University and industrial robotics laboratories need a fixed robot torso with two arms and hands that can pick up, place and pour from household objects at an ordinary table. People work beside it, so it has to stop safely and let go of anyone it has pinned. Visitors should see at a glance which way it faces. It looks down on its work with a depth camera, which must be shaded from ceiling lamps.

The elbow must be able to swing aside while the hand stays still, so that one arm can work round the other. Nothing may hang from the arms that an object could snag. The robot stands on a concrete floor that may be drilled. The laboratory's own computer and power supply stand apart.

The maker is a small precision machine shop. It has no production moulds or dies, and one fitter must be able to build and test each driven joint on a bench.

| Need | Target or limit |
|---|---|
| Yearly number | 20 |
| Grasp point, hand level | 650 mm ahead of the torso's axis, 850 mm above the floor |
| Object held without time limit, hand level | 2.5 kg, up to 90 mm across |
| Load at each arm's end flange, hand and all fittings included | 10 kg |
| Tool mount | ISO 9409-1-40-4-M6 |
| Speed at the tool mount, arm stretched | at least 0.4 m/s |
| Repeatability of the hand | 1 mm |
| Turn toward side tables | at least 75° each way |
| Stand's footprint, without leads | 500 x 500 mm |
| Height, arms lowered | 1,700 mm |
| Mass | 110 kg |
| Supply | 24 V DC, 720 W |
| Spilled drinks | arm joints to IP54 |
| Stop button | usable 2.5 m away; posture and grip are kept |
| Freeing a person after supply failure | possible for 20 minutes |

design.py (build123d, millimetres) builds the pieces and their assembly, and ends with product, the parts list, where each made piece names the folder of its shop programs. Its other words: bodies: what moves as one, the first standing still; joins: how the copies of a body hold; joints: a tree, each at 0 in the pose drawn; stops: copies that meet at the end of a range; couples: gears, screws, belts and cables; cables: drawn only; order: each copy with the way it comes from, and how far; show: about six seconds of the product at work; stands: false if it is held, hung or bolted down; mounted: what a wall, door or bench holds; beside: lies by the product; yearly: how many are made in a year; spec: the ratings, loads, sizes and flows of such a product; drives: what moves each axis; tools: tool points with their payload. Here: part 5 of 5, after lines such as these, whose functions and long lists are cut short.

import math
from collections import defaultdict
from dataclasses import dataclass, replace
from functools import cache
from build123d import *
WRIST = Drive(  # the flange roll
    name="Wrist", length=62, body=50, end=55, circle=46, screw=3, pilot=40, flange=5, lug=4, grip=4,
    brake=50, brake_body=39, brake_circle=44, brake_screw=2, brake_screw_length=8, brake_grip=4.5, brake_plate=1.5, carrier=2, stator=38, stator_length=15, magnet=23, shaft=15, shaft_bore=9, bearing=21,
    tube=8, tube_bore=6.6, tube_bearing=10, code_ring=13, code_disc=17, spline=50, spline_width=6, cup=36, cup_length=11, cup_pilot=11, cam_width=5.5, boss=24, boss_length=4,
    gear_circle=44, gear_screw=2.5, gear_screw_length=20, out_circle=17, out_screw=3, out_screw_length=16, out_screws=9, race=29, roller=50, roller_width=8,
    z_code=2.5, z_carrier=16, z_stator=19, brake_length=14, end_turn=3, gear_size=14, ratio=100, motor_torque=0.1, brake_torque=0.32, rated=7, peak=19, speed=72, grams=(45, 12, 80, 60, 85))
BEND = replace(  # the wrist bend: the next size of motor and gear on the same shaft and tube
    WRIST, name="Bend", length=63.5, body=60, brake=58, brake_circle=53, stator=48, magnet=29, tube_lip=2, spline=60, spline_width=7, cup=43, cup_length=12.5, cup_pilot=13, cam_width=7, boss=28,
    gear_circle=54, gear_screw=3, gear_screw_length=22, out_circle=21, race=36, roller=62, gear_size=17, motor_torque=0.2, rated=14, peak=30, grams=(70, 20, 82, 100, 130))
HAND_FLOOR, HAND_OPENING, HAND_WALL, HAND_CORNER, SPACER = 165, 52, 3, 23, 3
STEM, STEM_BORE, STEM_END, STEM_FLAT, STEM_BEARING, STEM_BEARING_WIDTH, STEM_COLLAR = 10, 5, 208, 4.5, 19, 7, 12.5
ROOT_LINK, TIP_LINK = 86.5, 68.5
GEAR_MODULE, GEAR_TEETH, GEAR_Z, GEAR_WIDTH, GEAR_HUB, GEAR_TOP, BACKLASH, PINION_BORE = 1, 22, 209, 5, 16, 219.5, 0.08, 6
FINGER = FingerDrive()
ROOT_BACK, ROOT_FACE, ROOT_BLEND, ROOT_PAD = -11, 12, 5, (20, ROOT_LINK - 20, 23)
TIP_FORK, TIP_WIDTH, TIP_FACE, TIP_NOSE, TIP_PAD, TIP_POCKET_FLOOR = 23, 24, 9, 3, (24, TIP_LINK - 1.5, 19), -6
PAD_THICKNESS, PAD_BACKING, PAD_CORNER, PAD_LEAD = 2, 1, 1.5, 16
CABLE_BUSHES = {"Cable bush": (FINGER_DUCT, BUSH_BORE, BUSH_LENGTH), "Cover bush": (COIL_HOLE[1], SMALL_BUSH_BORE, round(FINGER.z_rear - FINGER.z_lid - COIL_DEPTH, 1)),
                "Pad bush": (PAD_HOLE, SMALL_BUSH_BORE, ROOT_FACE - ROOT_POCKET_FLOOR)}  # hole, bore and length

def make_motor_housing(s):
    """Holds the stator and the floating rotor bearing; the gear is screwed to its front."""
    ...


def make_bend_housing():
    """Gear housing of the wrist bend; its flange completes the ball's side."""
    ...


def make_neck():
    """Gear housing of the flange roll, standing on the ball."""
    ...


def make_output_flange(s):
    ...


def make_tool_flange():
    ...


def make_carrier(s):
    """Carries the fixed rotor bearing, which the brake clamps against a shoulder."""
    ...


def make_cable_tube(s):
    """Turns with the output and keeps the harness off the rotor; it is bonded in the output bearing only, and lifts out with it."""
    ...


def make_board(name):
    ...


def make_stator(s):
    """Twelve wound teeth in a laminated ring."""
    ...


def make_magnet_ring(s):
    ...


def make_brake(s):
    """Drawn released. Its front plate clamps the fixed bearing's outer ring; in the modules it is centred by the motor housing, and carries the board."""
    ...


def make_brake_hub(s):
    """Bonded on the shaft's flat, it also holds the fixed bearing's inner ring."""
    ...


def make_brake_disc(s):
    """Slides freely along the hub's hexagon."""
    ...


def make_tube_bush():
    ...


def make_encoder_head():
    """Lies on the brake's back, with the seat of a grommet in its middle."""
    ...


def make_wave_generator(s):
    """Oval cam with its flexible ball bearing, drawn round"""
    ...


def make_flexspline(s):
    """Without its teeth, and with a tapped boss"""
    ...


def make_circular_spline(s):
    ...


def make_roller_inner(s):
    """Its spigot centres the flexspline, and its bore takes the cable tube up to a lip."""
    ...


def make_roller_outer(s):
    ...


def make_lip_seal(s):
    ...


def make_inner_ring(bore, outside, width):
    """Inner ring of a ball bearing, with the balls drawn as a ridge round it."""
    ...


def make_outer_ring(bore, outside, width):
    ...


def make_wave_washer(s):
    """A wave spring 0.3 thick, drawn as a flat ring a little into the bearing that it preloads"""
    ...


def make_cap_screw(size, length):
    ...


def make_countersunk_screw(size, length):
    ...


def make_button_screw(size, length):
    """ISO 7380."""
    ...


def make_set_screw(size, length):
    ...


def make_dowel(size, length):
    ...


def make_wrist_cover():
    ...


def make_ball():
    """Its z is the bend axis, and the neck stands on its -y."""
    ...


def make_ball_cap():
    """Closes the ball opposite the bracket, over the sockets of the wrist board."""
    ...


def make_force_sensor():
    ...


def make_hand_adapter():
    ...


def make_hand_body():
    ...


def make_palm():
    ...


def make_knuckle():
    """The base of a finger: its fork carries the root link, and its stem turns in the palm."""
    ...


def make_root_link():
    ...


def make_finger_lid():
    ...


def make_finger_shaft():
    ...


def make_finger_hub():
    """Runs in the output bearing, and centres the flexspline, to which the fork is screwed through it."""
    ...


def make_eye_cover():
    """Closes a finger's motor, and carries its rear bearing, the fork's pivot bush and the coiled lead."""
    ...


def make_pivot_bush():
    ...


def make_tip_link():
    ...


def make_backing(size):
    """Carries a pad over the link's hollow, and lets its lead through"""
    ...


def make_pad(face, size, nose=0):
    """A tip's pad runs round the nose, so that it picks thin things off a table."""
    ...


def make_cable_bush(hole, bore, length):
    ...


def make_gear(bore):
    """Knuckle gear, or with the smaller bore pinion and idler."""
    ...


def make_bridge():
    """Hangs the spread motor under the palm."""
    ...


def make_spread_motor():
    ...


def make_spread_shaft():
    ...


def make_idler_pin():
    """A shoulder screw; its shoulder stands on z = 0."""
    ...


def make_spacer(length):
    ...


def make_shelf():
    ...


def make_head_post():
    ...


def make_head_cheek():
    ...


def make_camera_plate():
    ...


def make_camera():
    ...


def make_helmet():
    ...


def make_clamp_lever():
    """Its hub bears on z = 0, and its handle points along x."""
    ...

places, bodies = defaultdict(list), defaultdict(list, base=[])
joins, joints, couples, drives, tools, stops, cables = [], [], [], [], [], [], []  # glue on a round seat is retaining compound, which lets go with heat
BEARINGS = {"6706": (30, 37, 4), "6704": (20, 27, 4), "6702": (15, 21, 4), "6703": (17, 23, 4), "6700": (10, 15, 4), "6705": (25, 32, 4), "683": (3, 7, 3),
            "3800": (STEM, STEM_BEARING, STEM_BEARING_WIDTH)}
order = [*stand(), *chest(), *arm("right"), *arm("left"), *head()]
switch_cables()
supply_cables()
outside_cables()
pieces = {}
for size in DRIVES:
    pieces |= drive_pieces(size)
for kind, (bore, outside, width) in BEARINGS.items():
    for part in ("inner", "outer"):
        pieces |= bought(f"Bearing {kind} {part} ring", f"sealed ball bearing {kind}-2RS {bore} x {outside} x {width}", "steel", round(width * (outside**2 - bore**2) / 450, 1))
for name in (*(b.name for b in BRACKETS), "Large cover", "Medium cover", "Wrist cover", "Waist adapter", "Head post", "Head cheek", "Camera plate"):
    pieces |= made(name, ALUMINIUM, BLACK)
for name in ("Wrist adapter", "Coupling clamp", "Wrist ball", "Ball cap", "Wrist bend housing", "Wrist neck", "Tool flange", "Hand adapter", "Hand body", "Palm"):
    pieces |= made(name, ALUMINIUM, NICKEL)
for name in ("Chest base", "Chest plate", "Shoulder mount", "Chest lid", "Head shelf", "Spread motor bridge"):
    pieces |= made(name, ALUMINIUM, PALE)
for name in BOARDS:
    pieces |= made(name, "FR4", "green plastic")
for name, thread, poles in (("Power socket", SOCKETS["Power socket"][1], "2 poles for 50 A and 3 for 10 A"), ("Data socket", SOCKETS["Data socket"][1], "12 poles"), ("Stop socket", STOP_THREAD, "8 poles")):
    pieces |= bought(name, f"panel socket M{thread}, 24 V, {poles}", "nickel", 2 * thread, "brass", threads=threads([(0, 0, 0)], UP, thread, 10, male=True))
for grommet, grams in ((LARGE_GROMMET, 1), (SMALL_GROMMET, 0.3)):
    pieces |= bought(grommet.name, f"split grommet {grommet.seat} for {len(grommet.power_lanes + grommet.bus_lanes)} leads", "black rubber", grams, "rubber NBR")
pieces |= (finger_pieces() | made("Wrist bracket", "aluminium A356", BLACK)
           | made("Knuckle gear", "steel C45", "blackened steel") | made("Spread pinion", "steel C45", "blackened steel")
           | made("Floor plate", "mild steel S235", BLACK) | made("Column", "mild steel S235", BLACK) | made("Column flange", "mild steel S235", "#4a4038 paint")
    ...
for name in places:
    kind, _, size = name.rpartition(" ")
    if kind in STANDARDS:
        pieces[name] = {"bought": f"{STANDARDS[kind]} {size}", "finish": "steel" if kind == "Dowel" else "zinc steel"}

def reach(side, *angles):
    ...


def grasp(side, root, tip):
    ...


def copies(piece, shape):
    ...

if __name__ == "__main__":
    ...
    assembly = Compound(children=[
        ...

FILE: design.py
        *copies("Wrist wave generator", make_wave_generator(WRIST)),  # Wrist wave generator
        *copies("Wrist flexspline", make_flexspline(WRIST)),  # Wrist flexspline
        *copies("Wrist circular spline", make_circular_spline(WRIST)),  # Wrist circular spline
        *copies("Wrist output bearing inner ring", make_roller_inner(WRIST)),  # Wrist output bearing inner ring
        *copies("Wrist output bearing outer ring", make_roller_outer(WRIST)),  # Wrist output bearing outer ring
        *copies("Wrist lip seal", make_lip_seal(WRIST)),  # Wrist lip seal
        *copies("Wrist wave washer", make_wave_washer(WRIST)),  # Wrist wave washer
        *copies("Bend magnet ring", make_magnet_ring(BEND)),  # Bend magnet ring
        *copies("Bend motor housing", make_motor_housing(BEND)),  # Bend motor housing
        *copies("Bend stator", make_stator(BEND)),  # Bend stator
        *copies("Bend brake", make_brake(BEND)),  # Bend brake
        *copies("Bend brake disc", make_brake_disc(BEND)),  # Bend brake disc
        *copies("Bend brake hub", make_brake_hub(BEND)),  # Bend brake hub
        *copies("Bend wave generator", make_wave_generator(BEND)),  # Bend wave generator
        *copies("Bend flexspline", make_flexspline(BEND)),  # Bend flexspline
        *copies("Bend circular spline", make_circular_spline(BEND)),  # Bend circular spline
        *copies("Bend output bearing inner ring", make_roller_inner(BEND)),  # Bend output bearing inner ring
        *copies("Bend output bearing outer ring", make_roller_outer(BEND)),  # Bend output bearing outer ring
        *copies("Bend lip seal", make_lip_seal(BEND)),  # Bend lip seal
        *copies("Bend brake carrier", make_carrier(BEND)),  # Bend brake carrier
        *copies("Wrist bend housing", make_bend_housing()),  # Wrist bend housing
        *copies("Wrist encoder head", make_encoder_head()),  # Wrist encoder head
        *copies("Wrist output flange", make_output_flange(BEND)),  # Wrist output flange
        *copies("Wrist cable tube", make_cable_tube(WRIST)),  # Wrist cable tube
        *copies("Tube bush", make_tube_bush()),  # Tube bush
        *copies("Wrist ball", make_ball()),  # Wrist ball
        *copies("Wrist neck", make_neck()),  # Wrist neck
        *copies("Tool flange", make_tool_flange()),  # Tool flange
        *copies("Ball cap", make_ball_cap()),  # Ball cap
        *copies("Spacer", make_spacer(SPACER)),  # Spacer
        *copies("Wrist board", make_board("Wrist board")),  # Wrist board
        *copies("Wrist cover", make_wrist_cover()),  # Wrist cover
        *copies("Force sensor", make_force_sensor()),  # Force sensor
        *copies("Hand adapter", make_hand_adapter()),  # Hand adapter
        *copies("Palm", make_palm()),  # Palm
        *copies("Knuckle", make_knuckle()),  # Knuckle
        *copies("Finger root link", make_root_link()),  # Finger root link
        *copies("Finger stator", make_stator(FINGER)),  # Finger stator
        *copies("Finger magnet ring", make_magnet_ring(FINGER)),  # Finger magnet ring
        *copies("Finger rotor shaft", make_finger_shaft()),  # Finger rotor shaft
        *copies("Finger wave generator", make_wave_generator(FINGER)),  # Finger wave generator
        *copies("Finger flexspline", make_flexspline(FINGER)),  # Finger flexspline
        *copies("Finger circular spline", make_circular_spline(FINGER)),  # Finger circular spline
        *copies("Finger hub", make_finger_hub()),  # Finger hub
        *copies("Eye cover", make_eye_cover()),  # Eye cover
        *copies("Pivot bush", make_pivot_bush()),  # Pivot bush
        *copies("Finger board", make_board("Finger board")),  # Finger board
        *copies("Finger lid", make_finger_lid()),  # Finger lid
        *copies("Finger root pad", make_pad(ROOT_FACE, ROOT_PAD)),  # Finger root pad
        *copies("Cable bush", make_cable_bush(*CABLE_BUSHES["Cable bush"])),  # Cable bush
        *copies("Cover bush", make_cable_bush(*CABLE_BUSHES["Cover bush"])),  # Cover bush
        *copies("Pad bush", make_cable_bush(*CABLE_BUSHES["Pad bush"])),  # Pad bush
        *copies("Finger tip link", make_tip_link()),  # Finger tip link
        *copies("Finger tip backing", make_backing(TIP_PAD)),  # Finger tip backing
        *copies("Finger tip pad", make_pad(TIP_FACE + PAD_BACKING, TIP_PAD, TIP_LINK - TIP_PAD[1])),  # Finger tip pad
        *copies("Knuckle gear", make_gear(STEM)),  # Knuckle gear
        *copies("Spread motor", make_spread_motor()),  # Spread motor
        *copies("Spread motor shaft", make_spread_shaft()),  # Spread motor shaft
        *copies("Spread pinion", make_gear(PINION_BORE)),  # Spread pinion
        *copies("Spread motor bridge", make_bridge()),  # Spread motor bridge
        *copies("Idler pin", make_idler_pin()),  # Idler pin
        *copies("Hand body", make_hand_body()),  # Hand body
        *copies("Hand board", make_board("Hand board")),  # Hand board
        *copies("Head shelf", make_shelf()),  # Head shelf
        *copies("Head post", make_head_post()),  # Head post
        *copies("Head cheek", make_head_cheek()),  # Head cheek
        *copies("Clamp lever", make_clamp_lever()),  # Clamp lever
        *copies("Camera plate", make_camera_plate()),  # Camera plate
        *copies("Depth camera", make_camera()),  # Depth camera
        *copies("Helmet", make_helmet()),  # Helmet
        *copies("Bearing 3800 inner ring", make_inner_ring(*BEARINGS["3800"])),  # Bearing 3800 inner ring
        *copies("Bearing 3800 outer ring", make_outer_ring(*BEARINGS["3800"])),  # Bearing 3800 outer ring
        *copies("Bearing 6700 inner ring", make_inner_ring(*BEARINGS["6700"])),  # Bearing 6700 inner ring
        *copies("Bearing 6700 outer ring", make_outer_ring(*BEARINGS["6700"])),  # Bearing 6700 outer ring
        *copies("Bearing 6702 inner ring", make_inner_ring(*BEARINGS["6702"])),  # Bearing 6702 inner ring
        *copies("Bearing 6702 outer ring", make_outer_ring(*BEARINGS["6702"])),  # Bearing 6702 outer ring
        *copies("Bearing 6703 inner ring", make_inner_ring(*BEARINGS["6703"])),  # Bearing 6703 inner ring
        *copies("Bearing 6703 outer ring", make_outer_ring(*BEARINGS["6703"])),  # Bearing 6703 outer ring
        *copies("Bearing 6704 inner ring", make_inner_ring(*BEARINGS["6704"])),  # Bearing 6704 inner ring
        *copies("Bearing 6704 outer ring", make_outer_ring(*BEARINGS["6704"])),  # Bearing 6704 outer ring
        *copies("Bearing 6705 inner ring", make_inner_ring(*BEARINGS["6705"])),  # Bearing 6705 inner ring
        *copies("Bearing 6705 outer ring", make_outer_ring(*BEARINGS["6705"])),  # Bearing 6705 outer ring
        *copies("Bearing 6706 inner ring", make_inner_ring(*BEARINGS["6706"])),  # Bearing 6706 inner ring
        *copies("Bearing 6706 outer ring", make_outer_ring(*BEARINGS["6706"])),  # Bearing 6706 outer ring
        *copies("Bearing 683 inner ring", make_inner_ring(*BEARINGS["683"])),  # Bearing 683 inner ring
        *copies("Bearing 683 outer ring", make_outer_ring(*BEARINGS["683"])),  # Bearing 683 outer ring
        *copies("Button screw M2.5x5", make_button_screw(2.5, 5)),  # Button screw M2.5x5
        *copies("Button screw M2.5x12", make_button_screw(2.5, 12)),  # Button screw M2.5x12
        *copies("Countersunk screw M2x6", make_countersunk_screw(2, 6)),  # Countersunk screw M2x6
        *copies("Countersunk screw M3x8", make_countersunk_screw(3, 8)),  # Countersunk screw M3x8
        *copies("Countersunk screw M4x12", make_countersunk_screw(4, 12)),  # Countersunk screw M4x12
        *copies("Countersunk screw M5x14", make_countersunk_screw(5, 14)),  # Countersunk screw M5x14
        *copies("Dowel 2x10", make_dowel(2, 10)),  # Dowel 2x10
        *copies("Dowel 3x6", make_dowel(3, 6)),  # Dowel 3x6
        *copies("Dowel 3x10", make_dowel(3, 10)),  # Dowel 3x10
        *copies("Dowel 4x10", make_dowel(4, 10)),  # Dowel 4x10
        *copies("Dowel 4x16", make_dowel(4, 16)),  # Dowel 4x16
        *copies("Dowel 6x10", make_dowel(6, 10)),  # Dowel 6x10
        *copies("Screw M2x6", make_cap_screw(2, 6)),  # Screw M2x6
        *copies("Screw M2x8", make_cap_screw(2, 8)),  # Screw M2x8
        *copies("Screw M2.5x6", make_cap_screw(2.5, 6)),  # Screw M2.5x6
        *copies("Screw M2.5x8", make_cap_screw(2.5, 8)),  # Screw M2.5x8
        *copies("Screw M2.5x10", make_cap_screw(2.5, 10)),  # Screw M2.5x10
        *copies("Screw M2.5x12", make_cap_screw(2.5, 12)),  # Screw M2.5x12
        *copies("Screw M2.5x20", make_cap_screw(2.5, 20)),  # Screw M2.5x20
        *copies("Screw M3x8", make_cap_screw(3, 8)),  # Screw M3x8
        *copies("Screw M3x12", make_cap_screw(3, 12)),  # Screw M3x12
        *copies("Screw M3x14", make_cap_screw(3, 14)),  # Screw M3x14
        *copies("Screw M3x16", make_cap_screw(3, 16)),  # Screw M3x16
        *copies("Screw M3x22", make_cap_screw(3, 22)),  # Screw M3x22
        *copies("Screw M3x45", make_cap_screw(3, 45)),  # Screw M3x45
        *copies("Screw M4x6", make_cap_screw(4, 6)),  # Screw M4x6
        *copies("Screw M4x10", make_cap_screw(4, 10)),  # Screw M4x10
        *copies("Screw M4x14", make_cap_screw(4, 14)),  # Screw M4x14
        *copies("Screw M4x16", make_cap_screw(4, 16)),  # Screw M4x16
        *copies("Screw M4x25", make_cap_screw(4, 25)),  # Screw M4x25
        *copies("Screw M4x50", make_cap_screw(4, 50)),  # Screw M4x50
        *copies("Screw M4x60", make_cap_screw(4, 60)),  # Screw M4x60
        *copies("Screw M5x14", make_cap_screw(5, 14)),  # Screw M5x14
        *copies("Screw M5x16", make_cap_screw(5, 16)),  # Screw M5x16
        *copies("Screw M5x25", make_cap_screw(5, 25)),  # Screw M5x25
        *copies("Screw M6x16", make_cap_screw(6, 16)),  # Screw M6x16
        *copies("Screw M6x25", make_cap_screw(6, 25)),  # Screw M6x25
        *copies("Screw M6x40", make_cap_screw(6, 40)),  # Screw M6x40
        *copies("Set screw M3x3", make_set_screw(3, 3)),  # Set screw M3x3
        *copies("Set screw M3x5", make_set_screw(3, 5)),  # Set screw M3x5
        *copies("Set screw M4x4", make_set_screw(4, 4)),  # Set screw M4x4
        *copies("Set screw M4x16", make_set_screw(4, 16)),  # Set screw M4x16
    ])

product = {
    "name": "Dual-arm torso manipulator",
    "yearly": 20,  # built to order for laboratories, estimated
    "pieces": pieces,
    "bodies": bodies,
    "joins": joins,
    "joints": sorted(joints, key=lambda joint: joint["name"].endswith("rotor")),
    "stops": stops,
    "couples": couples,
    "drives": drives,
    "tools": tools,

    # Rails, from an outside supply with its own breaker and braking clamp, through the switch box and the grey lead (2 x 6 mm2, 3 x 1 mm2) to the power socket; their returns meet on its 0 V pole:
    #   drive 24 V, 40 A at most, through both contactors in series to three 15 A fuses (left arm, right arm, waist);
    #   logic 24 V (brown), 2 A from the buffer (an arm takes 0.5 A) and never switched, for the safety relay and, in the bus cable, for every board's 3.3 V and the hands' grip;
    #   The camera takes 5 V, 0.5 A by its USB lead (black). The controlling PC stands apart, on the data socket.
    # Stop: the button's two NC contacts and the reset button go by the grey lead, the stop socket and a yellow lead to the safety relay, which also reads both mirror contacts and the precharge relay's.
    #   Its three contacts feed the first contactor, the precharge unit and the RUN line of the bus cable. The unit fills the drives, 20 mF at most, through its resistor and guided relay,
    #   and passes its feed on to the second contactor after 1 s; every board waits 2 s after RUN comes before it starts its drive. Without RUN, a gate on each drive and wrist board blocks the bridge and switches the brake's coil off,
    #   whatever the controller does and even while a falling arm feeds the drive rail. Nothing starts again before the reset.
    # Release: while its button is held, the FREE line lifts the brakes of one arm (2.7 A) or of the waist (0.5 A), by a diode and a second switch on each board, past contactors, fuses and RUN.
    #   A controller can only hold that switch off, and does so above a creep, so that the freed arm sinks slowly.
    # Power (red; 2 x 1.5 mm2 on XT30 plugs, 15 A an arm; after the 6.3 A fuse of axis 5, 2 x 0.5 mm2 on VH plugs) and bus (violet, on latching GH plugs: CAN with 120 ohms at both ends,
    #   0 V, logic 24 V, RUN, and FREE on three cores) run from board to board, held by a grommet at each end of each cable tube. Each brake's feed has a 1 A fuse.
    #   Each arm has a CAN channel of its own, with one resistor in the PC's interface and the other on the hand board; the waist's board is a short stub on the left arm's.
    # Waist and axes 1 to 4: one drive board each. Motor (orange, MR30 plug): three 55 A half bridges, for 10 A and 19 A peak in 1.5 mm2 (large) or 4 A and 9 A in 0.5 mm2 (medium).
    #   Brake (white): low-side switch, 0.5 A. Encoders, on the board: a magnetic sensor under the output's magnet, and an optical one under the rotor's disc.
    # Axis 5: small drive board. Motor (orange): 2.5 A bridge, for 1 A and 2.5 A peak. Brake (white): 0.3 A. Encoders as above.
    # Axes 6 and 7: wrist board. Motors (orange): two 2.5 A bridges, for 1.2 A and 2.5 A peak (bend) and 0.7 A and 2 A (roll). Brakes (white): 0.2 A each.
    #   Encoder heads (grey), each for output and rotor: SPI.
    # Hand: hand board. Its grip rail takes the drive rail through a diode, and when that is cut the logic rail through a 0.3 A fuse: the fingers stand still, and keep their grip on 2.4 W.
    #   FREE opens a switch behind both, which stays open until the next reset: the fingers lose their grip, and are then counted anew.
    #   Spread motor (orange): 3.6 A bridge, limited to its 1 A peak; its encoder: a timer's quadrature input, zeroed on the stop pin. Force sensor (grey): logic 24 V, 0.15 A and CAN.
    # Fingers: one board each, on a flat lead of six cores (grip rail and return twice, and a serial port of its own). Motors (orange): two 2.5 A bridges, for 0.6 A and 1 A peak.
    #   Their Hall sensors, in the same leads, are counted from where the links meet. Both pads (flat leads): I2C.
    "cables": cables,
    "order": order,
    "show": [
        {"move": grasp("left", -30, -45) | {"right spread": 60}, "seconds": 0.8},
        {"move": grasp("left", 0, 0) | {"right spread": 0}, "seconds": 0.8},
        {"move": reach("left", -32, 34, 4, -6, -30, 10, -26) | reach("right", 20, 35, -30, -25, 35, 45, 60) | {"waist": 15}, "seconds": 1.4},
        {"move": reach("left", -29, 25, 4, -12, -19, 11, -145) | grasp("right", 50, 50), "seconds": 1.5},
        {"move": reach("left", *[0] * 7) | reach("right", *[0] * 7) | grasp("right", 0, 0) | {"waist": 0}, "seconds": 1.6},
    ],
    "stands": False,
    "mounted": ["Floor plate-1"],  # by four M12 floor anchors that are not drawn
    "beside": ["Stop box-1"],
    "spec": {"grams": 83000, "volts": 24, "watts": 720},
}
